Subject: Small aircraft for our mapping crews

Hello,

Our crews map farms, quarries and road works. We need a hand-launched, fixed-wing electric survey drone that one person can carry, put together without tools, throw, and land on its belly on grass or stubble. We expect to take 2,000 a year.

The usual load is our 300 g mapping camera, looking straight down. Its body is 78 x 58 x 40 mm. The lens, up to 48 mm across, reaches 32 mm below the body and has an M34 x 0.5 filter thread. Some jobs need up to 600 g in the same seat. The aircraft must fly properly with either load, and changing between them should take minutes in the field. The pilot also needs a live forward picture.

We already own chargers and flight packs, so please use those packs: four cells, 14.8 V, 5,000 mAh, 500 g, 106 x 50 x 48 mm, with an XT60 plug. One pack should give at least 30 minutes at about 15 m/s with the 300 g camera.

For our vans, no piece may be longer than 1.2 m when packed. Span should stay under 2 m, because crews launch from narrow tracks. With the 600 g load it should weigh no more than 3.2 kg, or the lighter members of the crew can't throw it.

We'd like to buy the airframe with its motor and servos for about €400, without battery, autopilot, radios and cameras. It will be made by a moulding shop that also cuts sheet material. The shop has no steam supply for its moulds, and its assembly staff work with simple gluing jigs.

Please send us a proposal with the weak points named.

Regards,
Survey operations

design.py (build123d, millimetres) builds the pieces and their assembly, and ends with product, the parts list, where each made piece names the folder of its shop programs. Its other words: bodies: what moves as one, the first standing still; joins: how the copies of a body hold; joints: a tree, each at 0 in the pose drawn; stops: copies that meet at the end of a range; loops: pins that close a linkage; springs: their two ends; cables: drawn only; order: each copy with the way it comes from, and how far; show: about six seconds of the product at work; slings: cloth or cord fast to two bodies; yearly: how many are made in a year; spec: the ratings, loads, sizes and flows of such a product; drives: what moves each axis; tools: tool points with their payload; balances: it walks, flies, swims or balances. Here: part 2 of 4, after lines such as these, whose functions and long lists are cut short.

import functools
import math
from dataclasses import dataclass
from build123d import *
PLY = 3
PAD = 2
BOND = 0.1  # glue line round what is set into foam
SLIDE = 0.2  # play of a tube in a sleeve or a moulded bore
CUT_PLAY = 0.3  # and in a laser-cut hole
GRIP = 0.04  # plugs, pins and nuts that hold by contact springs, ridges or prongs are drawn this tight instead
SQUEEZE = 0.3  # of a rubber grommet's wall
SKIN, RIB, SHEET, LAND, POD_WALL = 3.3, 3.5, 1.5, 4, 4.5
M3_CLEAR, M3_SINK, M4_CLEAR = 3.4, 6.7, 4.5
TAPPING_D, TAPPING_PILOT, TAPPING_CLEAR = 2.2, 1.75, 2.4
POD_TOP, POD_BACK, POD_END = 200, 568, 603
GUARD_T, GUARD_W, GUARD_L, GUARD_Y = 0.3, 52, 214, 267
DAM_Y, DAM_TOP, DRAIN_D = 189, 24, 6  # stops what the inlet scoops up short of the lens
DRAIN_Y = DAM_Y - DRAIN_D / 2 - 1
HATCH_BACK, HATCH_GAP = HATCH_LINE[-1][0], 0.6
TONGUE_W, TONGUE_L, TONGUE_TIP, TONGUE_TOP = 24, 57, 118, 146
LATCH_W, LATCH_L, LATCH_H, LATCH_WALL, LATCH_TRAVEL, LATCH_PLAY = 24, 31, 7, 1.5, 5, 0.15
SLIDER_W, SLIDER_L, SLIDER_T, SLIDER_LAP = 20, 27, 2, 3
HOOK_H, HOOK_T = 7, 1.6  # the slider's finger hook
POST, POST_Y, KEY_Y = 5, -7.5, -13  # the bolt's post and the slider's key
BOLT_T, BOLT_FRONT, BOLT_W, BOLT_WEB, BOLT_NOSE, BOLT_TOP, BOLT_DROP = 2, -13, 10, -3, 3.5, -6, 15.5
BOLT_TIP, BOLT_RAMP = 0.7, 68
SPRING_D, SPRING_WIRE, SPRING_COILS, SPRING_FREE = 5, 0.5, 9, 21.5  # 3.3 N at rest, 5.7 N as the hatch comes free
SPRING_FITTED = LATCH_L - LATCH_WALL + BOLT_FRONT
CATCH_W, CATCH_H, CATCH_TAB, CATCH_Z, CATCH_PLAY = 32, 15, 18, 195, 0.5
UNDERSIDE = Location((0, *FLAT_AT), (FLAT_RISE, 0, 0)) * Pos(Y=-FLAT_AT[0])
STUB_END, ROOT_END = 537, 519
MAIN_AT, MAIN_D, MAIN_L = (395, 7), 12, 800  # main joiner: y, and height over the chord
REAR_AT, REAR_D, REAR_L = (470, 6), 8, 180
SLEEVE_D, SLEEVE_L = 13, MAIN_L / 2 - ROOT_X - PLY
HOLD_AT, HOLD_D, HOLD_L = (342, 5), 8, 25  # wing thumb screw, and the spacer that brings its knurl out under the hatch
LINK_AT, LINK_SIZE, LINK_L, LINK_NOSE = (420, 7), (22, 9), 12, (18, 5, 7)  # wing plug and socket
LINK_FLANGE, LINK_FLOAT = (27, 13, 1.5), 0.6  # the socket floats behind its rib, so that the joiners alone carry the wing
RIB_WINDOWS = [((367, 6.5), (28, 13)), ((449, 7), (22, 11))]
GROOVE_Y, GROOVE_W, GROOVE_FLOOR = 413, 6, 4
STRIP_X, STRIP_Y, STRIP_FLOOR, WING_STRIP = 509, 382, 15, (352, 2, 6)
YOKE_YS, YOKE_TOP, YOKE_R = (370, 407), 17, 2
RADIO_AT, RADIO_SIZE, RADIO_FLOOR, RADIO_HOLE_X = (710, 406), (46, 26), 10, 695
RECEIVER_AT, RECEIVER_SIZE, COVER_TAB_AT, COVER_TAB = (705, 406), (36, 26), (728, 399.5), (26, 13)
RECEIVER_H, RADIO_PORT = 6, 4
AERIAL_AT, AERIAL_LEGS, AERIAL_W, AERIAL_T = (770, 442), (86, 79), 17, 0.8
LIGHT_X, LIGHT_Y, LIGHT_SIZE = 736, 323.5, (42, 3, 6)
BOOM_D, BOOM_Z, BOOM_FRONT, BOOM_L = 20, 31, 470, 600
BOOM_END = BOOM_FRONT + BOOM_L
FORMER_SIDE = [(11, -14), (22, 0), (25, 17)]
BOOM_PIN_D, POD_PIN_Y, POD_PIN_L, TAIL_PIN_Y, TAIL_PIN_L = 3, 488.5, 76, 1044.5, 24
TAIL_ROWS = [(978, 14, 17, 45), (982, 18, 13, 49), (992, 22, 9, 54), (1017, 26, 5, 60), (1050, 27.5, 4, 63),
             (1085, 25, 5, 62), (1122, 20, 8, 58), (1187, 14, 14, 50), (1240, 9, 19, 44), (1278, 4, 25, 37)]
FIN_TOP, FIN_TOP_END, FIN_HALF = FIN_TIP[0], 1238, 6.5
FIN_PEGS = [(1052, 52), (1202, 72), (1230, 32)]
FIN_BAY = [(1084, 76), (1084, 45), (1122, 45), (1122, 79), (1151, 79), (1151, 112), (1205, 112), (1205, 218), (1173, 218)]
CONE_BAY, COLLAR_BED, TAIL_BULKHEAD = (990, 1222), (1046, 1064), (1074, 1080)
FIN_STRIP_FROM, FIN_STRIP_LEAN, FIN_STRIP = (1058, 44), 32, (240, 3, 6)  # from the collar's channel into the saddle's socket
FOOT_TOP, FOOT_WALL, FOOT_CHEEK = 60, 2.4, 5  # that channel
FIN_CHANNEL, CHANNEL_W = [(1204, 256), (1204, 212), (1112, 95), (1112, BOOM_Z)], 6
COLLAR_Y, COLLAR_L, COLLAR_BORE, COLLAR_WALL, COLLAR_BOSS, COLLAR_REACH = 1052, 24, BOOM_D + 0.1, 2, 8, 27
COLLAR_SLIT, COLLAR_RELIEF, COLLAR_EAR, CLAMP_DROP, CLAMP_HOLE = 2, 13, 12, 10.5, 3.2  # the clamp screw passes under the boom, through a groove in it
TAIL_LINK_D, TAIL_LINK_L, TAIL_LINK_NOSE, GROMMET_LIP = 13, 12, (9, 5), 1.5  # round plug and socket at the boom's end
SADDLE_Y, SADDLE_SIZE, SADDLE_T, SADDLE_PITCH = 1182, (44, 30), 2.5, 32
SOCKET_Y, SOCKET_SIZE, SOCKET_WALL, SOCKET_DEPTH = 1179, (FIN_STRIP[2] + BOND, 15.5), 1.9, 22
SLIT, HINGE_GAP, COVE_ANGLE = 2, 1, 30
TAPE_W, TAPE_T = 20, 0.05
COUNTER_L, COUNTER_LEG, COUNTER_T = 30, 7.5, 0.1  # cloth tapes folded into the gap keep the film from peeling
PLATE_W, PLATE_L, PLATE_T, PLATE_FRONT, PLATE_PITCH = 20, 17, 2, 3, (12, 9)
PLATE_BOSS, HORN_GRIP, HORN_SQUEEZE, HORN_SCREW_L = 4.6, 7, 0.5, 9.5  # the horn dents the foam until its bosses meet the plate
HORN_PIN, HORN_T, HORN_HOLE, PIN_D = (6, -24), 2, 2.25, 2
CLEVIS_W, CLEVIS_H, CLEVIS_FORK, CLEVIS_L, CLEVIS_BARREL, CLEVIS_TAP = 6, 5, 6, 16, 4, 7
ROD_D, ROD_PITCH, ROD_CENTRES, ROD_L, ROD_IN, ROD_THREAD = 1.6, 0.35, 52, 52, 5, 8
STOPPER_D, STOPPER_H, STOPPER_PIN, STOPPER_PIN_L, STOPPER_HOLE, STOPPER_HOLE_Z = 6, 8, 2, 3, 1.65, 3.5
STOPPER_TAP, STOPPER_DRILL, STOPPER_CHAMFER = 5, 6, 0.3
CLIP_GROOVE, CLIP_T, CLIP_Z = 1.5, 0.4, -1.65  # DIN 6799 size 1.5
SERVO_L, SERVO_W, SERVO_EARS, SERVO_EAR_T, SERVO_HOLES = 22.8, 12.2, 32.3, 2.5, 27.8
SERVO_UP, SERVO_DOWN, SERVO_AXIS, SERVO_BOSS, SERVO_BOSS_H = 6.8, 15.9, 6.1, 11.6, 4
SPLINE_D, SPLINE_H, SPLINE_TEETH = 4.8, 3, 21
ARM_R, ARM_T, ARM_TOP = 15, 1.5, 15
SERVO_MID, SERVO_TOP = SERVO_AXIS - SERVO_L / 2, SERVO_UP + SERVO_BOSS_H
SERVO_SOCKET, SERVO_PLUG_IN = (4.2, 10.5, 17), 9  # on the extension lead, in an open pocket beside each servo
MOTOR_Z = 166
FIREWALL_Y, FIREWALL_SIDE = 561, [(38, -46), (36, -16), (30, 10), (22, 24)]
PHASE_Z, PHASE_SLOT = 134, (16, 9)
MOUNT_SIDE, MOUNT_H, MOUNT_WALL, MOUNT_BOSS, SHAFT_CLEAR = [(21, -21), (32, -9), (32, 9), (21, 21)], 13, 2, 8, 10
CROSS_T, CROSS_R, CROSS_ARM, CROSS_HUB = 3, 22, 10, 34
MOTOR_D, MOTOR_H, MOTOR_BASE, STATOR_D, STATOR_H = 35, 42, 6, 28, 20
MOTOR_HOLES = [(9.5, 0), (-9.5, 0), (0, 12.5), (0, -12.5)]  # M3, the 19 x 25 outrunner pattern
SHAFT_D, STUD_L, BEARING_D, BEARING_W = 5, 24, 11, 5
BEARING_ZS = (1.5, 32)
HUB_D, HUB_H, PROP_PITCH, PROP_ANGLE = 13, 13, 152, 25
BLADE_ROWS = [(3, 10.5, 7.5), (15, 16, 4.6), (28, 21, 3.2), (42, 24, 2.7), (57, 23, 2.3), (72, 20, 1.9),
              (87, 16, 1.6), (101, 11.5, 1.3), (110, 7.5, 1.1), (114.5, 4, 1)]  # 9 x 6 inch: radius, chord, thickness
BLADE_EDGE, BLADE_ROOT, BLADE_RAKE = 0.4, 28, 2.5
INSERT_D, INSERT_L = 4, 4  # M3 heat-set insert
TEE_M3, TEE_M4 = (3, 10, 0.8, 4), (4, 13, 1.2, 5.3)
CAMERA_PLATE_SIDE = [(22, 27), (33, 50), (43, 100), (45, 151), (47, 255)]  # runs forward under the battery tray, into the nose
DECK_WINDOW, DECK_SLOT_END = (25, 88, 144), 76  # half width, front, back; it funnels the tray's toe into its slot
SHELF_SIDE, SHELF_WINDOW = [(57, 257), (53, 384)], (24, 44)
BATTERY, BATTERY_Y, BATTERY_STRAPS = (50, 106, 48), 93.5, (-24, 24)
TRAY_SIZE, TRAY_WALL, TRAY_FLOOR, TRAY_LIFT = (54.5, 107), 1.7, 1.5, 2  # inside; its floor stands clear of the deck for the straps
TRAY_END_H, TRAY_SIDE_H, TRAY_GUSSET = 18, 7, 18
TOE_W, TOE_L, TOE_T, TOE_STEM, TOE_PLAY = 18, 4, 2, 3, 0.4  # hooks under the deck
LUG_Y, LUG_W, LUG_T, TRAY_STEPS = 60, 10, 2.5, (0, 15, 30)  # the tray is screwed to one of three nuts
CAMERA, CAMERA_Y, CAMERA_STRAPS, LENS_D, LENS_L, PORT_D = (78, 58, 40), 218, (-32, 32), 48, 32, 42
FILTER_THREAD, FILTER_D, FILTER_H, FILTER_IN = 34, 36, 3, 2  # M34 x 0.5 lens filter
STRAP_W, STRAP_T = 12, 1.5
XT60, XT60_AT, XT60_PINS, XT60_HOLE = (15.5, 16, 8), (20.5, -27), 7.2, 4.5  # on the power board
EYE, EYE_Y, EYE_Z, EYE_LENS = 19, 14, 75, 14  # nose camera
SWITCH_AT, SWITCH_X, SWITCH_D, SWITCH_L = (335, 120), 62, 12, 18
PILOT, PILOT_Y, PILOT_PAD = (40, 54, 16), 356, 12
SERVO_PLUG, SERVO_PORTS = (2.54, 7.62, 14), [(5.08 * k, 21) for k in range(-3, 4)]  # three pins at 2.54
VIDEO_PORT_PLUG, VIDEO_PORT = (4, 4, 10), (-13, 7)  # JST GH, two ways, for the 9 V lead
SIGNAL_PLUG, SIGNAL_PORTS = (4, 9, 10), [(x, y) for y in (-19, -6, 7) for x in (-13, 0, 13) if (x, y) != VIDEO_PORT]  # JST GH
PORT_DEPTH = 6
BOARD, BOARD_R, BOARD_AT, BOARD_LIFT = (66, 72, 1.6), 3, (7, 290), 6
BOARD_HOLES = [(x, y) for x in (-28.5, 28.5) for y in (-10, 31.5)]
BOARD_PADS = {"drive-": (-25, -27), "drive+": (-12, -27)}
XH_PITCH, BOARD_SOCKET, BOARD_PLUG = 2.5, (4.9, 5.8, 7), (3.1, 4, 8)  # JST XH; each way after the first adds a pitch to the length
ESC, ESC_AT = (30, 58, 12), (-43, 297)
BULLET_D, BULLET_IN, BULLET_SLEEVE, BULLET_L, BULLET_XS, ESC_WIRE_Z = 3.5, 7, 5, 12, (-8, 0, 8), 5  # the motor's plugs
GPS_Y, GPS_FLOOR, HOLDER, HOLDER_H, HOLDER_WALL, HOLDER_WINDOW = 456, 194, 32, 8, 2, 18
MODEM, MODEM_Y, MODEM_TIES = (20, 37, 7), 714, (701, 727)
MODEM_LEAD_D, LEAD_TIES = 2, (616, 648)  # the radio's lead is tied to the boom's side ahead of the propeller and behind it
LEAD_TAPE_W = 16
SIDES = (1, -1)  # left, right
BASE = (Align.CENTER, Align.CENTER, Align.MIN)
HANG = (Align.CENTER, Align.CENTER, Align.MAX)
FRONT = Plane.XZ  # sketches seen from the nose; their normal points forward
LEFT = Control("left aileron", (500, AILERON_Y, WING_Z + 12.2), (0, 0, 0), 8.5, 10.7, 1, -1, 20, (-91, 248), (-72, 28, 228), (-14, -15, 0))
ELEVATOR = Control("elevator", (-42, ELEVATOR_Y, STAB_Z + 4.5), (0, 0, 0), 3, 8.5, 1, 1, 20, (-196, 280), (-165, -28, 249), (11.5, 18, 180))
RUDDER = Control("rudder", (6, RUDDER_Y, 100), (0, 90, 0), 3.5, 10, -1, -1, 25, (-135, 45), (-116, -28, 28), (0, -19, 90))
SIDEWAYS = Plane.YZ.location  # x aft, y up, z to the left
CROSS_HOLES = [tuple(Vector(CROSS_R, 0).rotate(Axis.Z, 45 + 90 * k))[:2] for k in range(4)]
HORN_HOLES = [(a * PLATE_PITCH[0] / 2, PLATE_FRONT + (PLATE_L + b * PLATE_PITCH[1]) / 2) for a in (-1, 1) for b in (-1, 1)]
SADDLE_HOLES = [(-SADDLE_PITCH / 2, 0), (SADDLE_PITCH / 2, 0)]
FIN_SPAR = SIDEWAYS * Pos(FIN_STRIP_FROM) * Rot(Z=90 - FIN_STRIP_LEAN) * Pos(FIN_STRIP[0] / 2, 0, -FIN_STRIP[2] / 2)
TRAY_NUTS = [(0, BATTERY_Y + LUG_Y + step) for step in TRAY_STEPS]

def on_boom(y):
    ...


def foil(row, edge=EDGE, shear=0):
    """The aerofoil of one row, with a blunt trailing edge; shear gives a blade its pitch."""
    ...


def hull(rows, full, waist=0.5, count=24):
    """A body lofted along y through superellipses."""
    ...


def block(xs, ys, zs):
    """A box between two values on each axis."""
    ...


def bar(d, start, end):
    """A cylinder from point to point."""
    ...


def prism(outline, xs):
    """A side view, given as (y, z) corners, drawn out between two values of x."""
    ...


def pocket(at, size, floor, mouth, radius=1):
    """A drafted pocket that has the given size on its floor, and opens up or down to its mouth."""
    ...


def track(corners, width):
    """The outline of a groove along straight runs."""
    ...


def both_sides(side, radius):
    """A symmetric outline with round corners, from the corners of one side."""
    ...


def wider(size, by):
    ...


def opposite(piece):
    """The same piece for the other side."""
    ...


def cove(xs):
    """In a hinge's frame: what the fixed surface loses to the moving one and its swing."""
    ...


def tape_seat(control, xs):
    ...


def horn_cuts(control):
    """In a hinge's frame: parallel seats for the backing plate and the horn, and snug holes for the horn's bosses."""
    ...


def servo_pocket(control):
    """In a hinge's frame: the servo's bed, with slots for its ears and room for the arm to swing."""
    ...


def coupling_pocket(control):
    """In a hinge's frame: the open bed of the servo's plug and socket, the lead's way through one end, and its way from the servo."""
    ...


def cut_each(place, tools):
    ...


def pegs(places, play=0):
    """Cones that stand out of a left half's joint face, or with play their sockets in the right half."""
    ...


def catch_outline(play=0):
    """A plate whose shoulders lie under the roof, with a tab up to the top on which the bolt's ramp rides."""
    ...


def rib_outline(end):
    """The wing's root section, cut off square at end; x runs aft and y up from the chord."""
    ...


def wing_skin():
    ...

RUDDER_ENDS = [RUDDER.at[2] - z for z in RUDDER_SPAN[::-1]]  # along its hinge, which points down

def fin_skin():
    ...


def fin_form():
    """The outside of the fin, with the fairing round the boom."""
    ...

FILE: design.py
def spar_foot(bed=False):
    """The channel on the collar in which the fin's strip is bonded, open to the front; or its bed in the foam"""
    half, back = FIN_STRIP[2] / 2 + BOND / 2, -FIN_STRIP[1] / 2
    outer, heel, lip = half + FOOT_WALL, back - FOOT_WALL, back + FOOT_CHEEK
    with BuildPart() as foot:
        with BuildSketch(Plane(FIN_SPAR * Pos(-FIN_STRIP[0] / 2 - 6, 0, FIN_STRIP[2] / 2) * SIDEWAYS)):
            if bed:
                with Locations(((heel + lip) / 2, 0)):
                    Rectangle(lip - heel + 2 * BOND, 2 * (outer + BOND))
            else:
                side = [(heel, outer), (lip, outer - 0.2), (lip, half + 0.1), (back, half)]
                Polygon(*[(u, -v) for u, v in side], *side[::-1], align=None)
        extrude(amount=40)
        split(bisect_by=Plane((0, BOOM_END, FOOT_TOP + BOND * bed), z_dir=(0, -0.02, 1)), keep=Keep.BOTTOM)
    return foot.part


def fin_bays():
    """The room between the fin's two skins, and inside its fairing"""
    with BuildPart() as cone:
        add(block((-30, 30), CONE_BAY, (0, 70)))
        cut_each(Pos(), [block((-30, 30), COLLAR_BED, (BOOM_Z + 3, 70)), block((-30, 30), TAIL_BULKHEAD, (0, 70))])  # the collar's jaws stay free
        add(hull([(y, half - RIB, low + RIB, high - RIB) for y, half, low, high in TAIL_ROWS[:-1]], 2.3), mode=Mode.INTERSECT)
    with BuildPart() as room:
        add(prism(FIN_BAY, (0, 20)))
        add(Pos(X=-RIB) * fin_skin(), mode=Mode.INTERSECT)
        mirror(about=Plane.YZ)
        add(cone.part)
    return room.part


@functools.cache
def fin_hollows():
    """Beds for the boom, collar, plug, strip and saddle, a way in for the boom's pin, and the channels for the leads"""
    with BuildPart() as room:
        add(fin_bays())
        add(bar(BOOM_D + SLIDE, (0, TAIL_ROWS[0][0] - 5, BOOM_Z), (0, BOOM_END + 2, BOOM_Z)))
        add(bar(BOOM_D + 2 * COLLAR_WALL + 2 * BOND, (0, COLLAR_Y - COLLAR_L / 2, BOOM_Z), (0, COLLAR_Y + COLLAR_L / 2, BOOM_Z)))
        add(bar(COLLAR_BOSS + 2 * SLIDE, (0, COLLAR_Y, BOOM_Z - CLAMP_DROP), (40, COLLAR_Y, BOOM_Z - CLAMP_DROP)))
        add(bar(TAIL_LINK_D + BOND, (0, BOOM_END, BOOM_Z), (0, TAIL_BULKHEAD[1] + 2, BOOM_Z)))
        with Locations((0, CONE_BAY[0], BOOM_Z)):
            Box(TAIL_PIN_L + 2 * SLIDE, 30, BOOM_PIN_D + 2 * SLIDE)
        add(spar_foot(bed=True))
        with Locations((0, COLLAR_BED[1], FIN_STRIP_FROM[1])):  # leaves no sliver behind the collar's channel
            Box(FIN_STRIP[2] + 2 * FOOT_WALL + 3 * BOND, 8, 10)
        extrude(SIDEWAYS * track(FIN_CHANNEL, CHANNEL_W), CHANNEL_W / 2, both=True)
        with Locations(FIN_SPAR):
            Box(*wider(FIN_STRIP, 2 * BOND), FIN_STRIP[2], align=BASE)
        with Locations((0, SADDLE_Y, FIN_TOP - SADDLE_T)):
            Box(*wider(SADDLE_SIZE, 2 * BOND), 5, align=BASE)
        with Locations((0, SOCKET_Y, FIN_TOP - SADDLE_T)):
            Box(*wider(SOCKET_SIZE, 2 * SOCKET_WALL + BOND), SOCKET_DEPTH + BOND, align=HANG)
    return room.part


def fin_half(side):
    with BuildPart() as half:
        add(fin_form())
        add(block((0, side * 50), (950, 1300), (-10, 300)), mode=Mode.INTERSECT)
        add(fin_hollows(), mode=Mode.SUBTRACT)
        cut_each(RUDDER.hinge, [cove(RUDDER_ENDS), *servo_pocket(RUDDER), *coupling_pocket(RUDDER)])
    return half.part


def make_fin_left():
    with BuildPart() as half:
        add(fin_half(1))
        add(pegs(FIN_PEGS))
    return half.part


def make_fin_right():
    with BuildPart() as half:
        add(fin_half(-1))
        add(pegs(FIN_PEGS, BOND), mode=Mode.SUBTRACT)
    return half.part


def make_rudder():
    with BuildPart() as rudder:
        add(fin_skin())
        add(RUDDER.hinge * block((RUDDER_ENDS[0] + SLIT, RUDDER_ENDS[1] - SLIT), (HINGE_GAP / 2, 90), (-30, 30)), mode=Mode.INTERSECT)
        cut_each(RUDDER.hinge, [tape_seat(RUDDER, (-300, 300)), *horn_cuts(RUDDER)])
    return rudder.part


# ---------------------------------------------------------------- Plywood

def make_pod_rib():
    with BuildPart() as rib:
        with BuildSketch():
            add(rib_outline(STUB_END))
            rib_holes(M4_CLEAR, 2 * LINK_FLOAT)
        extrude(amount=PLY)
    return rib.part


def make_wing_rib():
    with BuildPart() as rib:
        with BuildSketch():
            add(rib_outline(ROOT_END))
            rib_holes(TEE_M4[3] - GRIP, CUT_PLAY)
        extrude(amount=PLY)
    return rib.part


def rib_holes(hold_d, link_play):
    """For the joiners, the thumb screw and the wing's plug, and to save weight"""
    for at, d in ((MAIN_AT, MAIN_D + CUT_PLAY), (REAR_AT, REAR_D + CUT_PLAY), (HOLD_AT, hold_d)):
        with Locations(at):
            Circle(d / 2, mode=Mode.SUBTRACT)
    with Locations(LINK_AT):
        RectangleRounded(*wider(LINK_SIZE, link_play), 1, mode=Mode.SUBTRACT)
    for at, size in RIB_WINDOWS:
        with Locations(at):
            SlotOverall(*size, mode=Mode.SUBTRACT)


def make_spar_yoke():
    """Closes round the sleeve and takes the strip in a notch; its face is bonded to a foam rib"""
    front, back = YOKE_YS
    feet = [(y, (UNDERSIDE * Pos(0, y, SHEET)).position.Z) for y in YOKE_YS]
    with BuildPart() as yoke:
        with BuildSketch() as outline:
            Polygon(*feet, (back, YOKE_TOP), (front, YOKE_TOP), align=None)
            fillet(outline.vertices(), YOKE_R)
            with Locations(MAIN_AT):
                Circle((SLEEVE_D + SLIDE) / 2, mode=Mode.SUBTRACT)
            with Locations((STRIP_Y, STRIP_FLOOR)):
                Rectangle(WING_STRIP[1] + CUT_PLAY, WING_STRIP[2], align=(Align.CENTER, Align.MIN), mode=Mode.SUBTRACT)
        extrude(amount=PLY)
    return yoke.part


def make_firewall():
    with BuildPart() as wall:
        with BuildSketch():
            add(both_sides(FIREWALL_SIDE, 6))
            Circle(SHAFT_CLEAR, mode=Mode.SUBTRACT)  # air to the motor
            with Locations(*CROSS_HOLES):
                Circle((TEE_M3[3] - GRIP) / 2, mode=Mode.SUBTRACT)
            with Locations((0, PHASE_Z - MOTOR_Z)):
                SlotOverall(*PHASE_SLOT, mode=Mode.SUBTRACT)
        extrude(amount=PLY)
    return wall.part


def make_boom_former():
    with BuildPart() as former:
        with BuildSketch():
            add(both_sides(FORMER_SIDE, 4))
            Circle((BOOM_D + CUT_PLAY) / 2, mode=Mode.SUBTRACT)
        extrude(amount=PLY)
    return former.part


def make_camera_plate():
    """Carries the camera and the battery tray. With the tray out, fingers reach the camera's straps through its window"""
    (half, front, back), slot = DECK_WINDOW, TOE_STEM / 2 + CUT_PLAY
    toe = BATTERY_Y - TRAY_SIZE[1] / 2 - TRAY_WALL - TOE_L
    with BuildPart() as plate:
        with BuildSketch():
            add(both_sides(CAMERA_PLATE_SIDE, 4))
            add(both_sides([(slot, toe - 1), (slot, DECK_SLOT_END), (half, front), (half, back)], 1), mode=Mode.SUBTRACT)
            with Locations(*TRAY_NUTS):
                Circle((TEE_M3[3] - GRIP) / 2, mode=Mode.SUBTRACT)
            with Locations(TRAY_NUTS[1]), GridLocations(32, 1, 2, 1):
                SlotOverall(32, 16, rotation=90, mode=Mode.SUBTRACT)
            with Locations((0, CAMERA_Y)):
                Circle(LENS_D / 2 + 0.5, mode=Mode.SUBTRACT)
                with Locations(*[(x, side * (CAMERA[1] + STRAP_T) / 2) for side in SIDES for x in CAMERA_STRAPS]):
                    SlotOverall(STRAP_W + 5, 4, mode=Mode.SUBTRACT)
        extrude(amount=PLY)
    return plate.part


def make_avionics_shelf():
    with BuildPart() as shelf:
        with BuildSketch():
            add(both_sides(SHELF_SIDE, 4))
            with Locations((0, PILOT_Y - 2)), GridLocations(PILOT[0] + SHELF_WINDOW[0] + 4, 1, 2, 1):
                RectangleRounded(*SHELF_WINDOW, 5, mode=Mode.SUBTRACT)
            with Locations((0, PILOT_Y)):
                RectangleRounded(28, 24, 5, mode=Mode.SUBTRACT)
            with Locations((ESC_AT[0] + 2, ESC_AT[1])):
                RectangleRounded(14, 42, 5, mode=Mode.SUBTRACT)
            with Locations(BOARD_AT):  # lets the cooling air up
                RectangleRounded(42, 56, 8, mode=Mode.SUBTRACT)
                with Locations(*BOARD_HOLES):
                    Circle((TEE_M3[3] - GRIP) / 2, mode=Mode.SUBTRACT)
        extrude(amount=PLY)
    return shelf.part


def make_hatch_tongue():
    with BuildPart() as tongue:
        with BuildSketch():
            RectangleRounded(TONGUE_W, TONGUE_L, 5)
        extrude(amount=PLY)
    return tongue.part


def make_latch_catch():
    with BuildPart() as catch:
        with BuildSketch():
            add(catch_outline())
            with Locations((0, POD_TOP + BOLT_TOP + CATCH_PLAY - CATCH_Z)):
                RectangleRounded(BOLT_W + 2, BOLT_DROP + BOLT_TOP + 2 * CATCH_PLAY, 0.5, align=(Align.CENTER, Align.MAX), mode=Mode.SUBTRACT)
        extrude(amount=PLY)
    return catch.part


def make_nut_plate():
    with BuildPart() as plate:
        with BuildSketch():
            RectangleRounded(*SADDLE_SIZE, 6)
            with Locations(*SADDLE_HOLES):
                Circle((TEE_M3[3] - GRIP) / 2, mode=Mode.SUBTRACT)
        extrude(amount=PLY)
    return plate.part


# ---------------------------------------------------------------- Die-cut film and foam tape

def hinge_tape(control, notch_x=None):
    start, end = control.tape
    with BuildPart() as tape:
        with BuildSketch() as outline:
            with Locations(((start + end) / 2, 0)):
                Rectangle(end - start, TAPE_W)
            Rectangle(PLATE_W, PLATE_FRONT + PLATE_L, align=(Align.CENTER, Align.MIN))  # clamped under the backing plate
            if notch_x is not None:
                with Locations((notch_x, -TAPE_W / 2)):  # clears the fairing
                    Rectangle(27, TAPE_W - 2 * PLATE_FRONT + 1, mode=Mode.SUBTRACT)
            fillet(outline.vertices(), 2)
            with Locations(*HORN_HOLES):
                Circle(1.5, mode=Mode.SUBTRACT)
        extrude(amount=TAPE_T)
    return tape.part


def make_aileron_tape():
    return hinge_tape(LEFT)


def make_elevator_tape():
    return hinge_tape(ELEVATOR, -ELEVATOR.at[0])


def make_rudder_tape():
    return hinge_tape(RUDDER)


def make_counter_tape():
    """Cut from the roll and folded into the hinge's gap: on the bevel, under the film, and on the surface's front face"""
    gap, top, flare = HINGE_GAP / 2, -0.08, (COUNTER_LEG - 1) * math.tan(math.radians(COVE_ANGLE))
    stuck = [(-gap - flare, -COUNTER_LEG), (-gap, -1), (-gap, top), (gap, top), (gap, -COUNTER_LEG)]
    free = [(y - math.copysign(COUNTER_T, y), z - COUNTER_T * (z == top)) for y, z in stuck]
    with BuildPart() as tape:
        add(prism(stuck + free[::-1], (-COUNTER_L / 2, COUNTER_L / 2)))
    return tape.part


def make_lead_tape():
    """A length of the counter tape holds the telemetry lead on the deck, so that no slack blows out of the pod into the propeller"""
    radius = MODEM_LEAD_D / 2
    with BuildPart() as tape:
        with BuildSketch(FRONT):
            Rectangle(COUNTER_L - math.pi * radius, COUNTER_T, align=(Align.CENTER, Align.MIN))
            for r, mode in ((radius + COUNTER_T, Mode.ADD), (radius, Mode.SUBTRACT)):
                SlotCenterToCenter(MODEM_LEAD_D, 2 * r, rotation=90, mode=mode)
        extrude(amount=LEAD_TAPE_W / 2, both=True)
        split(bisect_by=Plane.XY)
    return tape.part


def slab(size, radius=1):
    """A flat piece with round corners that stands on z = 0."""
    with BuildPart() as piece:
        with BuildSketch():
            RectangleRounded(*size[:2], radius)
        extrude(amount=size[2])
    return piece.part


def make_belly_guard():  # open at the camera's port and at the drain
    with BuildPart() as guard:
        add(slab((GUARD_W, GUARD_L, GUARD_T), 20))
        for y, d in ((CAMERA_Y, PORT_D), (DRAIN_Y, DRAIN_D)):
            with Locations((0, y - GUARD_Y)):
                Hole(d / 2)
    return guard.part


def make_battery_pad():
    return slab((*wider(BATTERY, -4), PAD), 3)


def make_controller_pad():
    return slab((*wider(ESC, -4), PAD), 3)


def make_damping_pad():
    return slab((PILOT_PAD, PILOT_PAD, PAD), 2)


def make_camera_pad():
    with BuildPart() as pad:
        add(slab((*wider(CAMERA, -1), PAD), 3))
        Hole(LENS_D / 2 + 0.5)
    return pad.part


# ---------------------------------------------------------------- Moulded fittings

def level_face(piece, z):
    return piece.faces().filter_by(Plane.XY).sort_by(lambda face: abs(face.center().Z - z))[0]


def roots(piece, z):
    """The edges where ribs and bosses stand on the level face at that height."""
    return [edge for wire in level_face(piece, z).inner_wires() for edge in wire.edges()]


def make_motor_mount():
    with BuildPart() as mount:
        outline = both_sides(MOUNT_SIDE, 5)
        extrude(outline, MOUNT_H, taper=1)
        # Cored out from the firewall's side, with a ribbed boss round each screw
        with BuildSketch():
            offset(outline, -MOUNT_WALL)
        extrude(amount=MOUNT_H - MOUNT_WALL, taper=1, mode=Mode.SUBTRACT)
        fillet(level_face(mount, MOUNT_H).edges(), 0.8)
        with Locations(*CROSS_HOLES):
            Cone(MOUNT_BOSS / 2, MOUNT_BOSS / 2 + 0.2, MOUNT_H - 1, align=BASE)
        for angle in (45, 135):
            add(Rot(Z=angle) * pocket((0, 0), (2 * CROSS_R, 1.2), 5, MOUNT_H - 1, 0.3))
        Cone(SHAFT_CLEAR / 2 + 1.3, SHAFT_CLEAR / 2 + 1.5, MOUNT_H - 1, align=BASE)
        Cone(SHAFT_CLEAR / 2, SHAFT_CLEAR / 2 - 0.15, MOUNT_H, align=BASE, mode=Mode.SUBTRACT)
        with Locations(*CROSS_HOLES):
            Cone(M3_CLEAR / 2 + 0.15, M3_CLEAR / 2, MOUNT_H, align=BASE, mode=Mode.SUBTRACT)
    return mount.part


def collar_holes():
    """The clamp screw's way through both jaws, and the seat of its M3 insert behind a shoulder in the far one."""
    start = COLLAR_EAR - INSERT_L
    with BuildPart() as hole:
        with BuildSketch(Plane((start, -CLAMP_DROP, 0), z_dir=(-1, 0, 0))):
            Circle(CLAMP_HOLE / 2)
        extrude(amount=start + COLLAR_REACH, taper=-0.6)
    return [hole.part, bar(INSERT_D, (start, -CLAMP_DROP, 0), (COLLAR_EAR, -CLAMP_DROP, 0))]


def make_tail_collar(reamed=True):
    """A slit clamp, y up and z aft. The thumb screw draws it shut on the boom, and two notches take the boom's pin"""
    bore, outer, half = COLLAR_BORE / 2, BOOM_D / 2 + COLLAR_WALL, COLLAR_L / 2
    with BuildPart() as collar:
        with BuildSketch(Plane.YZ):
            Polygon((0, -half), (outer - 0.1, -half), (outer + 0.1, 0), (outer - 0.1, half), (0, half), align=None)
        revolve()
        with BuildSketch(), Locations((0, -bore - COLLAR_WALL - 2 * SLIDE)):  # the jaws
            RectangleRounded(COLLAR_RELIEF + 2 * (COLLAR_WALL + SLIDE), bore, 2, align=(Align.CENTER, Align.MIN))
        extrude(amount=half, both=True, taper=0.6)
        add(bar(COLLAR_BOSS, (-COLLAR_REACH, -CLAMP_DROP, 0), (COLLAR_EAR, -CLAMP_DROP, 0)))
        add(on_boom(COLLAR_Y).inverse() * spar_foot())
        with BuildSketch(Plane.YZ):  # moulded with draft, and then reamed
            wall = [(bore, 0.5 - half), (bore, half - 0.5)] if reamed else [(bore - 0.1, 0.6 - half), (bore - 0.25, 0), (bore - 0.1, half - 0.6)]
            Polygon((0, -half), (bore + 0.5, -half), *wall, (bore + 0.5, half), (0, half), align=None)
        revolve(mode=Mode.SUBTRACT)
        with BuildSketch(), Locations((0, -bore - SLIDE)):  # leaves no knife edge where the screw's hole meets the bore
            RectangleRounded(COLLAR_RELIEF, bore, 0.8, align=(Align.CENTER, Align.MIN))
        extrude(amount=half, both=True, taper=-0.6, mode=Mode.SUBTRACT)
        with BuildSketch(Plane.XZ):  # the slit, drafted both ways
            side = [(COLLAR_SLIT / 2 + 0.2, -half), (COLLAR_SLIT / 2, 0), (COLLAR_SLIT / 2 + 0.2, half)]
            Polygon(*side, *[(-x, z) for x, z in side[::-1]], align=None)
        extrude(amount=BOOM_D, mode=Mode.SUBTRACT)
        with BuildSketch(Plane.YZ):
            SlotCenterPoint((0, -half), (0, TAIL_PIN_Y - COLLAR_Y), BOOM_PIN_D + BOND)
            with Locations((0, -half)):
                RegularPolygon(BOOM_PIN_D / 2 + 1, 4)  # lead-in
        extrude(amount=BOOM_D, both=True, mode=Mode.SUBTRACT)
        cut_each(Pos(), collar_holes())
    return collar.part


def make_saddle():
    """Flange under the stabiliser, with a socket between the fin halves in which the fin's strip is bedded in epoxy"""
    socket = Plane((0, SADDLE_Y - SOCKET_Y, SADDLE_T))
    with BuildPart() as saddle:
        with BuildSketch():
            RectangleRounded(*SADDLE_SIZE, 6)
        extrude(amount=SADDLE_T, taper=1)
        with BuildSketch(socket):
            RectangleRounded(*wider(SOCKET_SIZE, 2 * SOCKET_WALL), 1.5)
        extrude(amount=SOCKET_DEPTH, taper=0.6)
        fillet(roots(saddle, SADDLE_T), 0.6)
        with BuildSketch(socket):
            Rectangle(*SOCKET_SIZE)
        extrude(amount=SOCKET_DEPTH, taper=-0.6, mode=Mode.SUBTRACT)
        with Locations(*SADDLE_HOLES):
            Hole(M3_CLEAR / 2)
    return saddle.part


def make_battery_tray():
    """The pack is strapped in on the bench, between its end walls. It goes in nose down over the camera, the toe runs into
    the deck's slot, and the lug is screwed down"""
    outer, floor = wider(TRAY_SIZE, 2 * TRAY_WALL), TRAY_LIFT + TRAY_FLOOR
    end, hook = outer[1] / 2, -PLY - TOE_PLAY
    with BuildPart() as stem:  # a rib down the front wall
        add(prism([(0.2 - end - TOE_L, hook), (-0.2 - end, hook), (-end, 0), (1 - end, 0), (1 - end, TRAY_END_H - 4), (-end, TRAY_END_H - 4),
                   (0.4 - end - TOE_L, floor)], (-TOE_STEM, TOE_STEM)))
        add(pocket((0, -end), (TOE_STEM - 1, 4 * TOE_L), TRAY_END_H - 3, hook, 0.3), mode=Mode.INTERSECT)
    with BuildPart() as tray:
        with BuildSketch():
            RectangleRounded(*outer, 3)
        extrude(amount=TRAY_END_H, taper=0.7)
        add(pocket((0, LUG_Y - 1), (LUG_W, LUG_W + 1), LUG_T, 0, 1))
        with BuildSketch(Plane.XY.offset(floor)):
            RectangleRounded(*TRAY_SIZE, 1.5)
        extrude(amount=TRAY_END_H, taper=-0.7, mode=Mode.SUBTRACT)
        add(pocket((0, 0), TRAY_SIZE, TRAY_LIFT, 0, 1.5), mode=Mode.SUBTRACT)
        dip = [(end - 4, TRAY_END_H + 0.5), (end - 4 - TRAY_GUSSET, TRAY_SIDE_H)]
        add(prism(dip + [(-y, z) for y, z in dip[::-1]], (-outer[0], outer[0])), mode=Mode.SUBTRACT)
        with BuildSketch(Plane.XY.offset(TRAY_LIFT)):
            with Locations(*[(side * (TRAY_SIZE[0] / 2 - 1.5), y) for side in SIDES for y in BATTERY_STRAPS]):
                RectangleRounded(2.8, STRAP_W + 2, 0.5)
            RectangleRounded(36, 30, 5)
            with GridLocations(1, 80, 1, 2):
                RectangleRounded(36, 14, 5)
        extrude(amount=TRAY_FLOOR, mode=Mode.SUBTRACT)
        add(stem.part)
        add(pocket((0, -end - TOE_L / 2), (TOE_W, TOE_L - 0.2), hook - TOE_T, hook))
        with Locations((0, LUG_Y)):
            Hole(M3_CLEAR / 2)
    return tray.part

def make_horn():
    """In the frame of the tape's seat; it lies on the far side of the surface"""
    (pin_y, pin_z), seat = HORN_PIN, HORN_SQUEEZE - HORN_GRIP
    foot = seat - PLATE_T
    with BuildPart() as horn:
        with BuildSketch(Plane.YZ) as side:
            Polygon((PLATE_FRONT + 0.2, foot), (PLATE_FRONT + 0.4, pin_z - 3), (pin_y + 2.5, pin_z - 3), (PLATE_FRONT + PLATE_L - 2, foot), align=None)
            fillet(side.vertices().group_by(Axis.Y)[0], 2.5)
        extrude(amount=HORN_T, both=True)
        with BuildSketch(Plane.XZ):  # the blade's draft
            Polygon((-HORN_T / 2 - 0.15, foot), (-HORN_T / 2 + 0.05, pin_z - 5), (HORN_T / 2 - 0.05, pin_z - 5), (HORN_T / 2 + 0.15, foot), align=None)
        extrude(amount=30, both=True, mode=Mode.INTERSECT)
        add(pocket((0, PLATE_FRONT + PLATE_L / 2), (PLATE_W, PLATE_L), foot, seat, 2))
        with Locations((0, 0, seat)), Locations(*HORN_HOLES):
            Cone(PLATE_BOSS / 2 + 0.1, PLATE_BOSS / 2, -seat, align=BASE)
        fillet(roots(horn, seat), 0.4)
        with Locations(*HORN_HOLES):
            Hole(TAPPING_PILOT / 2)
        add(bar(HORN_HOLE, (-HORN_T, *HORN_PIN), (HORN_T, *HORN_PIN)), mode=Mode.SUBTRACT)
    return horn.part


def make_backing_plate():
    with BuildPart() as plate:
        with BuildSketch():
            with Locations((0, PLATE_FRONT + PLATE_L / 2)):
                RectangleRounded(PLATE_W, PLATE_L, 2)
        extrude(amount=PLATE_T, taper=3)
        with Locations(*HORN_HOLES):
            Hole(TAPPING_CLEAR / 2)
        fillet(level_face(plate, PLATE_T).outer_wire().edges(), 0.8)
    return plate.part


def make_clevis(drilled=True):
    with BuildPart() as clevis:
        with BuildSketch(Plane.YZ) as side:
            with Locations((CLEVIS_H / 2, 0)):
                Rectangle(CLEVIS_H / 2 + CLEVIS_FORK + 2, CLEVIS_H, align=(Align.MAX, Align.CENTER))
            fillet(side.vertices().group_by(Axis.X)[-1], 2)
        extrude(amount=CLEVIS_W / 2, both=True)
        add(bar(CLEVIS_BARREL, (0, -CLEVIS_FORK, 0), (0, -CLEVIS_L, 0)))
        Box(HORN_T + 0.4, 2 * CLEVIS_FORK, 2 * CLEVIS_H, mode=Mode.SUBTRACT)
        if drilled:
            add(bar(PIN_D, (-CLEVIS_W, 0, 0), (CLEVIS_W, 0, 0)), mode=Mode.SUBTRACT)
            add(bar(ROD_D - ROD_PITCH, (0, 0, 0), (0, -CLEVIS_L, 0)), mode=Mode.SUBTRACT)
            add(bar(ROD_D, (0, CLEVIS_TAP - CLEVIS_L, 0), (0, -CLEVIS_L, 0)), mode=Mode.SUBTRACT)
    return clevis.part


def make_latch_housing():
    inner = LATCH_W - 2 * LATCH_WALL
    with BuildPart() as housing:
        with BuildSketch(Plane.XY.offset(-LATCH_H)):
            RectangleRounded(LATCH_W, 2 * LATCH_L, 2)
        extrude(amount=LATCH_H, taper=1)
        with BuildSketch(Plane.XY.offset(-LATCH_H)):
            RectangleRounded(inner, 2 * (LATCH_L - LATCH_WALL) + 0.2, 0.7)
        extrude(amount=LATCH_H - LATCH_WALL, taper=1, mode=Mode.SUBTRACT)
        split(bisect_by=Plane((0, -HATCH_GAP, -LATCH_H), z_dir=(0, 1, 0.02)), keep=Keep.BOTTOM)
        for side in (-1, 1):  # the spring's channel
            add(pocket((side * (SPRING_D / 2 + 1), 6.5 - LATCH_L), (1.1, 11), -LATCH_H, -1, 0.3))
        front, back = KEY_Y - POST / 2 - LATCH_TRAVEL, POST_Y + POST / 2  # the slot's ends stop the bolt
        add(block((-POST / 2 - SLIDE, POST / 2 + SLIDE), (front, back), (-2, 1)), mode=Mode.SUBTRACT)
    return housing.part


def make_latch_bolt():
    top, ramp = -LATCH_WALL - LATCH_PLAY, (BOLT_DROP + BOLT_TOP - BOLT_TIP) / math.tan(math.radians(BOLT_RAMP))
    with BuildPart() as bolt:
        with BuildSketch(Plane.YZ):  # spring seat, bridge, web and ramped nose
            Polygon((BOLT_FRONT, top), (BOLT_FRONT + 0.1, 0.3 - LATCH_H), (BOLT_FRONT + BOLT_T - 0.1, 0.3 - LATCH_H), (BOLT_FRONT + BOLT_T, top - BOLT_T),
                    (BOLT_WEB, top - BOLT_T), (BOLT_WEB + 0.2, -BOLT_DROP), (BOLT_NOSE - ramp, -BOLT_DROP), (BOLT_NOSE, BOLT_TOP - BOLT_TIP),
                    (BOLT_NOSE, BOLT_TOP), (BOLT_WEB + BOLT_T + 0.2, BOLT_TOP), (BOLT_WEB + BOLT_T, top), align=None)
        extrude(amount=BOLT_W, both=True)
        add(pocket((0, 0), (BOLT_W, 40), -BOLT_DROP, 0), mode=Mode.INTERSECT)
        wing = LATCH_W / 2 - LATCH_WALL - 0.25
        add(block((-wing, wing), (BOLT_FRONT, BOLT_WEB + BOLT_T), (top - BOLT_T, top)))
        add(pocket((0, BOLT_WEB + BOLT_T + 4), (BOLT_W - 2 * BOLT_T - 1, 8), BOLT_TOP - BOLT_T, -BOLT_DROP - 1, 0.5), mode=Mode.SUBTRACT)
        with Locations((0, POST_Y, top)):
            Box(POST, POST, LATCH_WALL + 2 * LATCH_PLAY, align=BASE)
            Cylinder(POST / 2, BOLT_T + 1.2, align=HANG)
            Hole(TAPPING_PILOT / 2)
    return bolt.part


def make_latch_slider():
    """A fingertip pushes it forward and lifts the hatch by a hook at its rear edge"""
    length = SLIDER_L - SLIDER_LAP
    with BuildPart() as slider:
        with BuildSketch(Plane.YZ):
            Polygon((-SLIDER_T - 0.4, LATCH_PLAY), (0, LATCH_PLAY), (0.15, HOOK_H), (SLIDER_LAP, HOOK_H), (SLIDER_LAP - 0.4, HOOK_H + HOOK_T),
                    (-0.8, HOOK_H + HOOK_T), (-HOOK_T, HOOK_H + 0.6), align=None)
        extrude(amount=SLIDER_W, both=True)
        add(pocket((0, 0), (SLIDER_W - 5, 20), HOOK_H + HOOK_T, 0), mode=Mode.INTERSECT)
        with BuildPart() as plate:
            with BuildSketch(Plane.XY.offset(LATCH_PLAY)):
                with Locations((0, -length / 2)):
                    RectangleRounded(SLIDER_W, length, 2)
            extrude(amount=SLIDER_T, taper=5)
            fillet(level_face(plate, LATCH_PLAY + SLIDER_T).edges(), 0.6)
        with Locations((0, KEY_Y - POST / 2, LATCH_PLAY)):
            Box(POST, 0.6 * SLIDER_T, LATCH_WALL, align=(Align.CENTER, Align.MIN, Align.MAX))
        with Locations((0, POST_Y)):
            Hole(TAPPING_CLEAR / 2)
    return slider.part


def make_latch_spring():
    """Drawn as the tube that its coils fill when fitted"""
    return tube(SPRING_D, SPRING_D - 2 * SPRING_WIRE, SPRING_FITTED)


def make_satellite_holder():
    with BuildPart() as holder:
        with BuildSketch():
            RectangleRounded(HOLDER, HOLDER, 2)
        extrude(amount=HOLDER_H, taper=1)
        with BuildSketch():
            RectangleRounded(HOLDER - 2 * HOLDER_WALL, HOLDER - 2 * HOLDER_WALL, 1)
        extrude(amount=HOLDER_H - HOLDER_WALL, taper=1, mode=Mode.SUBTRACT)
        fillet(level_face(holder, HOLDER_H - HOLDER_WALL).edges(), 0.6)
        fillet(level_face(holder, HOLDER_H).edges(), 0.8)
        with BuildSketch():
            RectangleRounded(HOLDER_WINDOW, HOLDER_WINDOW, 1)
        extrude(amount=HOLDER_H, taper=1, mode=Mode.SUBTRACT)
    return holder.part


# ---------------------------------------------------------------- Metal

def make_pushrod():
    """Its thread can't work loose: the set screw keeps the rod from turning, and the horn the clevis"""
    with BuildPart() as rod:
        Cylinder(ROD_D / 2, ROD_L, align=BASE)
        chamfer(rod.edges().filter_by(GeomType.CIRCLE), 0.2)
    return rod.part


# ---------------------------------------------------------------- Bought: carbon

def tube(d, bore, length, lead_in=0):
    with BuildPart() as piece:
        Cylinder(d / 2, length, align=BASE)
        if lead_in:
            chamfer(piece.edges().filter_by(GeomType.CIRCLE), lead_in)
        Hole(bore / 2)
    return piece.part


def make_boom():
    with BuildPart() as boom:
        add(tube(BOOM_D, BOOM_D - 2, BOOM_L, 0.4))
        for d, drop, y in ((BOOM_PIN_D + BOND / 2, 0, POD_PIN_Y), (BOOM_PIN_D + BOND / 2, 0, TAIL_PIN_Y), (M3_CLEAR, CLAMP_DROP, COLLAR_Y)):
            add(bar(d, (-BOOM_D, -drop, y - BOOM_FRONT), (BOOM_D, -drop, y - BOOM_FRONT)), mode=Mode.SUBTRACT)
    return boom.part


def make_boom_pin(length):
    with BuildPart() as pin:
        Cylinder(BOOM_PIN_D / 2, length, align=BASE)
        chamfer(pin.edges().filter_by(GeomType.CIRCLE), 0.3)
    return pin.part


def make_boom_grommet():  # the front one keeps the leads off the carbon's edge, the rear one holds the tail's socket
    with BuildPart() as grommet:
        Cylinder(BOOM_D / 2 - 1 + SQUEEZE, 7, align=BASE)
        chamfer(grommet.edges().group_by(Axis.Z)[-1], 1)
        Cylinder(BOOM_D / 2 - 0.3, GROMMET_LIP, align=HANG)
        Hole((TAIL_LINK_D - SQUEEZE) / 2)
    return grommet.part


def make_main_joiner():
    return tube(MAIN_D, MAIN_D - 2, MAIN_L, 0.5)


def make_rear_joiner():
    return tube(REAR_D, REAR_D - 2, REAR_L, 0.5)


def make_spar_sleeve():
    return tube(SLEEVE_D, MAIN_D + SLIDE, SLEEVE_L)


def make_strip(size):
    with BuildPart() as strip:
        Box(*size, align=BASE)
    return strip.part


# ---------------------------------------------------------------- Bought: motor, propeller and servos

def make_motor_base():
    with BuildPart() as base:
        Cone(MOTOR_D / 2 - 1.5, MOTOR_D / 2, MOTOR_BASE, align=BASE)
        with PolarLocations(MOTOR_D / 2, 4, 45):
            Cylinder(5, 3 * MOTOR_BASE, mode=Mode.SUBTRACT)
        Cylinder(BEARING_D / 2 + 1.5, BEARING_ZS[1] + BEARING_W, align=BASE)  # the tube that carries stator and bearings
        Hole(BEARING_D / 2 - 1)
        for z in (BEARING_ZS[0], BEARING_ZS[1] + BEARING_W):
            with Locations((0, 0, z)):
                Cylinder(BEARING_D / 2, 2 * BEARING_W, mode=Mode.SUBTRACT)
        with Locations(*MOTOR_HOLES):
            Hole(1.5)
    return base.part


def make_motor_windings():
    with BuildPart() as stator:
        with Locations((0, 0, (MOTOR_BASE + MOTOR_H) / 2 - 2)):
            Cylinder(STATOR_D / 2, STATOR_H)
            Cylinder(STATOR_D / 2 - 1.5, STATOR_H + 8)
            Hole(BEARING_D / 2 + 1.5)
            with PolarLocations(STATOR_D / 2, 12):
                Box(11, 1.2, MOTOR_H, mode=Mode.SUBTRACT)
    return stator.part


def make_motor_bearing():
    return tube(BEARING_D, SHAFT_D + 0.06, BEARING_W)


def make_motor_bell():
    with BuildPart() as bell:
        with BuildSketch(Plane.XZ):
            outer, inner, shaft, end = MOTOR_D / 2, MOTOR_D / 2 - 1.3, SHAFT_D / 2, MOTOR_H + STUD_L
            Polygon((0, 0.5), (shaft, 0.5), (shaft, MOTOR_H - 4.9), (shaft + 1, MOTOR_H - 4.9), (shaft + 1, MOTOR_H - 4), (inner, MOTOR_H - 5),
                    (inner, MOTOR_BASE + 1), (outer, MOTOR_BASE + 1), (outer, MOTOR_H - 4), (outer - 2, MOTOR_H - 2), (HUB_D / 2, MOTOR_H - 1.5),
                    (HUB_D / 2, MOTOR_H), (shaft, MOTOR_H), (shaft, end - 0.5), (shaft - 0.5, end), (0, end), align=None)
        revolve()
        with Locations((0, 0, MOTOR_H)), PolarLocations(11.3, 6):  # air windows
            Hole(3.2, 6)
        with Locations((0, 0, (MOTOR_BASE + MOTOR_H) / 2 - 2)), PolarLocations(STATOR_D / 2 + 1.4, 14):  # magnets
            Box(2.2, 5, STATOR_H)
    return bell.part


def make_motor_cross():
    with BuildPart() as cross:
        with BuildSketch() as plan:
            Circle(CROSS_HUB / 2)
            for angle in (45, 135):
                SlotCenterToCenter(2 * CROSS_R, CROSS_ARM, rotation=angle)
            fillet([v for v in plan.vertices() if math.hypot(v.X, v.Y) < CROSS_HUB / 2 + 1 and abs(v.Y) > 1], 2)
            Circle(SHAFT_CLEAR / 2 - 1, mode=Mode.SUBTRACT)
            with Locations(*CROSS_HOLES):
                Circle(M3_CLEAR / 2, mode=Mode.SUBTRACT)
        extrude(amount=CROSS_T)
        with Locations(Plane.XY.reverse()), Locations(*MOTOR_HOLES):
            CounterSinkHole(M3_CLEAR / 2, M3_SINK / 2, counter_sink_angle=90)
    return cross.part


def blade_shear(r):
    """Rise of a blade along its chord: a true helix outboard, eased off toward the hub."""
    return -PROP_PITCH / (2 * math.pi) * r / math.hypot(r * r, BLADE_ROOT ** 2)


def make_propeller():
    """Its reamed bore centres on the plain part of the motor's shaft."""
    sections = []
    for r, chord, thick in BLADE_ROWS:
        steep = math.hypot(1, blade_shear(r))
        width, rise = chord / steep, r * math.tan(math.radians(BLADE_RAKE))
        sections.append(foil((r, 0.45 * width, -0.55 * width, thick * steep, -0.035 * chord, rise), BLADE_EDGE, blade_shear(r)))
    with BuildPart() as propeller:
        with BuildSketch(Plane.XZ):
            Polygon((0, -HUB_H / 2), (HUB_D / 2 - 0.1, -HUB_H / 2), (HUB_D / 2, 0), (HUB_D / 2 - 0.1, HUB_H / 2), (0, HUB_H / 2), align=None)
        revolve()
        with PolarLocations(0, 2):
            add(Solid.make_loft(sections))
        Hole(SHAFT_D / 2 + 0.01)
    return propeller.part


def make_rod_stopper():
    """Swivels in the servo's arm; its set screw clamps the pushrod in the cross hole."""
    with BuildPart() as stopper:
        Cylinder(STOPPER_D / 2, STOPPER_H, align=BASE)
        chamfer(stopper.edges().filter_by(GeomType.CIRCLE), STOPPER_CHAMFER)
        Cylinder(STOPPER_PIN / 2, STOPPER_PIN_L, align=HANG)
        chamfer(stopper.edges().group_by(Axis.Z)[0], STOPPER_CHAMFER)
        with BuildSketch(Plane.XY.offset(CLIP_Z)):
            Circle(STOPPER_PIN)
            Circle(CLIP_GROOVE / 2, mode=Mode.SUBTRACT)
        extrude(amount=-CLIP_T - 0.05, mode=Mode.SUBTRACT)
        with Locations((0, 0, STOPPER_H)):
            Hole(1.5, STOPPER_TAP)
            Hole(1.25, STOPPER_DRILL)
        with Locations((0, 0, STOPPER_H - STOPPER_DRILL)):
            Cone(0, 1.25, 0.75, align=HANG, mode=Mode.SUBTRACT)
        add(bar(STOPPER_HOLE, (0, -STOPPER_D, STOPPER_HOLE_Z), (0, STOPPER_D, STOPPER_HOLE_Z)), mode=Mode.SUBTRACT)
    return stopper.part


def make_servo_case():
    with BuildPart() as case:
        with BuildSketch(Plane.XY.offset(-SERVO_DOWN)):
            with Locations((SERVO_MID, 0)):
                RectangleRounded(SERVO_L, SERVO_W, 0.6)
        extrude(amount=SERVO_UP + SERVO_DOWN)
        with BuildSketch():
            with Locations((SERVO_MID, 0)):
                RectangleRounded(SERVO_EARS, SERVO_W, 1)
                with GridLocations(SERVO_HOLES, 1, 2, 1):
                    Circle(1, mode=Mode.SUBTRACT)
        extrude(amount=SERVO_EAR_T)
        with BuildSketch(Plane.XY.offset(SERVO_UP)):  # covers of the last two gears
            Circle(SERVO_BOSS / 2)
            with Locations((-SERVO_BOSS / 2 - 0.8, 0)):
                Circle(2.8)
        extrude(amount=SERVO_BOSS_H)
        with Locations((0, 0, SERVO_TOP)):
            Hole(SPLINE_D / 2 + 0.1, 2)
    return case.part


def make_servo_output():
    with BuildPart() as output:
        with Locations((0, 0, SERVO_TOP + SPLINE_H)):
            Cylinder(SPLINE_D / 2, SPLINE_H + 2, align=HANG)
            with PolarLocations(SPLINE_D / 2, SPLINE_TEETH):
                Box(0.5, 0.3, SPLINE_H - 0.4, align=HANG, mode=Mode.SUBTRACT)
            Hole(1, SPLINE_H + 1)
    return output.part


def make_servo_arm():
    with BuildPart() as arm:
        with BuildSketch(Plane.XY.offset(ARM_TOP)):
            SlotCenterPoint((ARM_R / 2, 0), (ARM_R, 0), 5)
            for r, d in ((ARM_R, STOPPER_PIN + 0.1), (ARM_R - 4, 1), (ARM_R - 7, 1)):
                with Locations((r, 0)):
                    Circle(d / 2, mode=Mode.SUBTRACT)
        extrude(amount=-ARM_T)
        with Locations((0, 0, ARM_TOP)):
            Cylinder(SPLINE_D / 2 + 1.2, ARM_TOP - SERVO_TOP - 0.5, align=HANG)
            Cylinder(1.8, 1, align=BASE)  # head of its screw
        with Locations((0, 0, SERVO_TOP)):
            Cylinder(SPLINE_D / 2 + 0.03, SPLINE_H, align=BASE, mode=Mode.SUBTRACT)
    return arm.part


# ---------------------------------------------------------------- Bought: electrics

def case(size, radius):
    """A unit's box with all its edges rounded, standing on z = 0."""
    with BuildPart() as box:
        Box(*size, align=BASE)
        fillet(box.edges(), radius)
    return box.part


def make_battery():
    return case(BATTERY, 3)


def make_mapping_camera():
    with BuildPart() as camera:
        add(case(CAMERA, 3))
        Cylinder(LENS_D / 2, 12, align=HANG)
        Cylinder(LENS_D / 2 - 5, LENS_L, align=HANG)
        with Locations((0, 0, -LENS_L)):
            Cylinder(FILTER_THREAD / 2, FILTER_IN + 1, align=BASE, mode=Mode.SUBTRACT)
    return camera.part


def make_lens_filter():
    """The camera's window: it stands 16 above the ground, inside the open port, and is unscrewed when scratched"""
    with BuildPart() as ring:
        Cylinder(FILTER_D / 2, FILTER_H, align=HANG)
        Cylinder(FILTER_THREAD / 2, FILTER_IN, align=BASE)
        with Locations((0, 0, FILTER_IN), (0, 0, -FILTER_H)):
            Cylinder(FILTER_THREAD / 2 - 1.5, 2 * FILTER_IN, mode=Mode.SUBTRACT)
    return ring.part


def make_strap(width, height, floor):
    """Hook-and-loop strap round a unit of that size, its pad and its tray."""
    with BuildPart() as strap:
        with BuildSketch() as loop:
            Rectangle(width, height + PAD + floor, align=(Align.CENTER, Align.MIN))
            fillet(loop.vertices().group_by(Axis.Y)[-1], 3)
            inside = loop.sketch
            offset(amount=STRAP_T)
            add(inside, mode=Mode.SUBTRACT)
        extrude(amount=STRAP_W / 2, both=True)
    return strap.part


def make_nose_camera():
    with BuildPart() as camera:
        add(slab((EYE, EYE, EYE), 2))
        Cylinder(EYE_LENS / 2, EYE_Y - 0.5, align=HANG)
        with Locations((0, 0, -EYE_Y)):
            Cone(EYE_LENS / 2 - 1, 3, 2, align=BASE, mode=Mode.SUBTRACT)
    return camera.part


def keyed(size, play=0):
    """A plug's section: one corner is cut off, so that it goes in one way only."""
    with BuildSketch() as section:
        Rectangle(*wider(size, play))
        chamfer(section.vertices().sort_by(lambda v: v.X + v.Y)[-1], min(size[:2]) / 4)
    return section.sketch


def make_plug(size):
    with BuildPart() as plug:
        extrude(keyed(size), size[2])
        chamfer(plug.edges().group_by(Axis.Z)[0], 0.2)
        Hole(1)  # the lead's way down to its contacts
    return plug.part


def make_autopilot():
    with BuildPart() as pilot:
        add(slab(PILOT, 4))
        chamfer(pilot.edges().group_by(Axis.Z)[-1], 1)
        with BuildSketch(Plane.XY.offset(PILOT[2])):
            for ports, size in ((SERVO_PORTS, SERVO_PLUG), (SIGNAL_PORTS, SIGNAL_PLUG), ([VIDEO_PORT], VIDEO_PORT_PLUG)):
                section = keyed(size, -GRIP)
                with Locations(*ports):
                    add(section)
        extrude(amount=-PORT_DEPTH, mode=Mode.SUBTRACT)
    return pilot.part


def make_power_board():
    with BuildPart() as board:
        add(slab(BOARD, BOARD_R))
        with Locations(*BOARD_HOLES):
            Hole(1.6)
        with Locations(*BOARD_PADS.values()):  # for 12 AWG wire
            Hole(1.45)
        with Locations(XT60_AT), GridLocations(XT60_PINS, 1, 2, 1):
            Hole(XT60_HOLE / 2)
    return board.part


def with_ways(size, ways):
    return size[0] + XH_PITCH * (ways - 1), *size[1:]


def make_board_socket(ways):
    with BuildPart() as socket:
        Box(*with_ways(BOARD_SOCKET, ways), align=BASE)
        extrude(Pos(Z=BOARD_SOCKET[2]) * keyed(with_ways(BOARD_PLUG, ways), -GRIP), -PORT_DEPTH, mode=Mode.SUBTRACT)
    return socket.part


def make_speed_controller():
    with BuildPart() as controller:
        add(slab(ESC, 3))
        with Locations((0, 0, ESC[2])), GridLocations(3.5, 1, 7, 1):  # heat sink
            Box(2, ESC[1] - 12, 5, mode=Mode.SUBTRACT)
        add([bar(BULLET_D - GRIP, (x, ESC[1] / 2 - BULLET_IN, ESC_WIRE_Z), (x, ESC[1], ESC_WIRE_Z)) for x in BULLET_XS], mode=Mode.SUBTRACT)
    return controller.part


def make_motor_plug():
    with BuildPart() as plug:
        Cylinder(BULLET_SLEEVE / 2, BULLET_L, align=BASE)
        Cylinder(BULLET_D / 2, BULLET_IN, align=HANG)
        chamfer(plug.edges().group_by(Axis.Z)[0], 0.6)
    return plug.part


def make_battery_socket():  # XT60
    with BuildPart() as socket:
        Box(XT60[0], XT60[2], XT60[1], align=BASE)
        extrude(keyed((XT60[0], XT60[2]), -2), 7, mode=Mode.SUBTRACT)
    return socket.part


def make_battery_plug():  # XT60
    with BuildPart() as plug:
        Box(XT60[0], XT60[2] - 0.4, XT60[1] - 6, align=HANG)
        extrude(keyed((XT60[0], XT60[2]), GRIP - 2), 7)
    return plug.part


def make_wing_socket():
    with BuildPart() as socket:
        add(Pos(Z=-LINK_L) * slab((*LINK_SIZE, LINK_L)))
        add(Pos(Z=-PLY - BOND - LINK_FLANGE[2]) * slab(LINK_FLANGE))
        Box(*wider(LINK_NOSE, -GRIP), LINK_NOSE[2], align=HANG, mode=Mode.SUBTRACT)
    return socket.part


def make_wing_plug():
    with BuildPart() as plug:
        add(slab((*LINK_SIZE, LINK_L)))
        Box(*LINK_NOSE, align=HANG)
        chamfer(plug.edges().group_by(Axis.Z)[0], 0.8)
    return plug.part


def round_keyed(play=0):
    """A round plug's nose, with a flat so that it goes in one way only."""
    radius = (TAIL_LINK_NOSE[0] + play) / 2
    with BuildSketch() as section:
        Circle(radius)
        with Locations((0, radius)):
            Rectangle(2 * radius, 2, mode=Mode.SUBTRACT)
    return section.sketch


def make_tail_socket():
    with BuildPart() as socket:
        Cylinder(TAIL_LINK_D / 2, TAIL_LINK_L, align=HANG)
        chamfer(socket.edges().group_by(Axis.Z)[0], 0.8)
        Cylinder(TAIL_LINK_D / 2 + 1.5, 1, align=HANG)
        extrude(round_keyed(-GRIP), -TAIL_LINK_NOSE[1], mode=Mode.SUBTRACT)
    return socket.part


def make_tail_plug():
    with BuildPart() as plug:
        Cylinder(TAIL_LINK_D / 2, TAIL_LINK_L, align=BASE)
        extrude(round_keyed(), -TAIL_LINK_NOSE[1])
        chamfer(plug.edges().group_by(Axis.Z)[0], 0.8)
    return plug.part


def make_servo_socket():
    with BuildPart() as socket:
        Box(*SERVO_SOCKET, align=HANG)
        extrude(keyed(SERVO_PLUG, -GRIP), -SERVO_PLUG_IN, mode=Mode.SUBTRACT)
    return socket.part


def make_switch_body():
    with BuildPart() as body:
        Cylinder(SWITCH_D / 2, SWITCH_L, align=HANG)
        Hole(SWITCH_D / 2 - 2, 4)
    return body.part


def make_switch_button():
    with BuildPart() as button:
        with Locations((0, 0, -4)):
            Cylinder(SWITCH_D / 2 - 2.05, 6.5, align=BASE)
        fillet(button.edges().group_by(Axis.Z)[-1], 1)
    return button.part


def make_satellite_board():
    return slab((HOLDER - 6, HOLDER - 6, 4), 2)


def make_satellite_patch():
    with BuildPart() as patch:
        add(slab((HOLDER_WINDOW - 4, HOLDER_WINDOW - 4, 4)))
        Cylinder(1, 4.5, align=BASE)  # feed pin
    return patch.part


def radio_port(at):
    """The socket in a radio's underside, over the hole in its pocket's floor."""
    extrude(Pos(at) * keyed(SIGNAL_PLUG, -GRIP), RADIO_PORT, mode=Mode.SUBTRACT)


def make_receiver():
    with BuildPart() as receiver:
        add(slab((*wider(RECEIVER_SIZE, -1), RECEIVER_H), 2))
        radio_port((RADIO_HOLE_X - RECEIVER_AT[0], GROOVE_Y - RECEIVER_AT[1]))
    return receiver.part


def make_video_transmitter():
    with BuildPart() as sender:
        add(slab((*RADIO_SIZE, 8)))
        with Locations((0, 0, 8)), GridLocations(4.6, 6.5, 10, 4):  # heat sink
            Box(2, 5, 4, align=BASE)
        radio_port((RADIO_AT[0] - RADIO_HOLE_X, GROOVE_Y - RADIO_AT[1]))
    return sender.part


def make_video_aerial():
    """A printed film vee that is stuck on the right wing."""
    with BuildPart() as aerial:
        with BuildSketch(Plane.XY.offset(6)):
            with Locations(AERIAL_AT):
                Rectangle(AERIAL_LEGS[0], AERIAL_W, align=Align.MIN)
                Rectangle(AERIAL_W, AERIAL_LEGS[1], align=Align.MIN)
        extrude(amount=30)
        add(Pos(0.3, 0, AERIAL_T) * wing_skin(), mode=Mode.INTERSECT)
        add(wing_skin(), mode=Mode.SUBTRACT)
    return opposite(aerial.part)


def make_wing_light():
    with BuildPart() as light:
        Box(LIGHT_SIZE[0], 1.5, LIGHT_SIZE[2], align=(Align.CENTER, Align.MAX, Align.CENTER))
        with GridLocations(14, 1, 3, 1):
            Box(5, LIGHT_SIZE[1], 5, align=(Align.CENTER, Align.MAX, Align.CENTER))
    return light.part


def make_telemetry_radio():
    with BuildPart() as radio:
        add(case(MODEM, 1))
        with Locations((0, 0, MODEM[2])):
            Box(14, 16, 1, align=BASE)  # screening can
    return radio.part


def make_aerial_socket():  # SMA
    with BuildPart() as socket:
        with BuildSketch():
            RegularPolygon(3.4, 6)
        extrude(amount=8)
    return socket.part


def make_telemetry_aerial():
    with BuildPart() as aerial:
        Cylinder(2.8, 5, align=BASE)
        with Locations(Location((0, 0, 3), (0, 16, 0))):
            Cylinder(1.7, 40, align=BASE)
            with Locations((0, 0, 38)):
                Cylinder(6, 11, align=BASE)
        fillet(aerial.edges().filter_by(GeomType.CIRCLE).group_by(SortBy.RADIUS)[-1], 3)
    return aerial.part
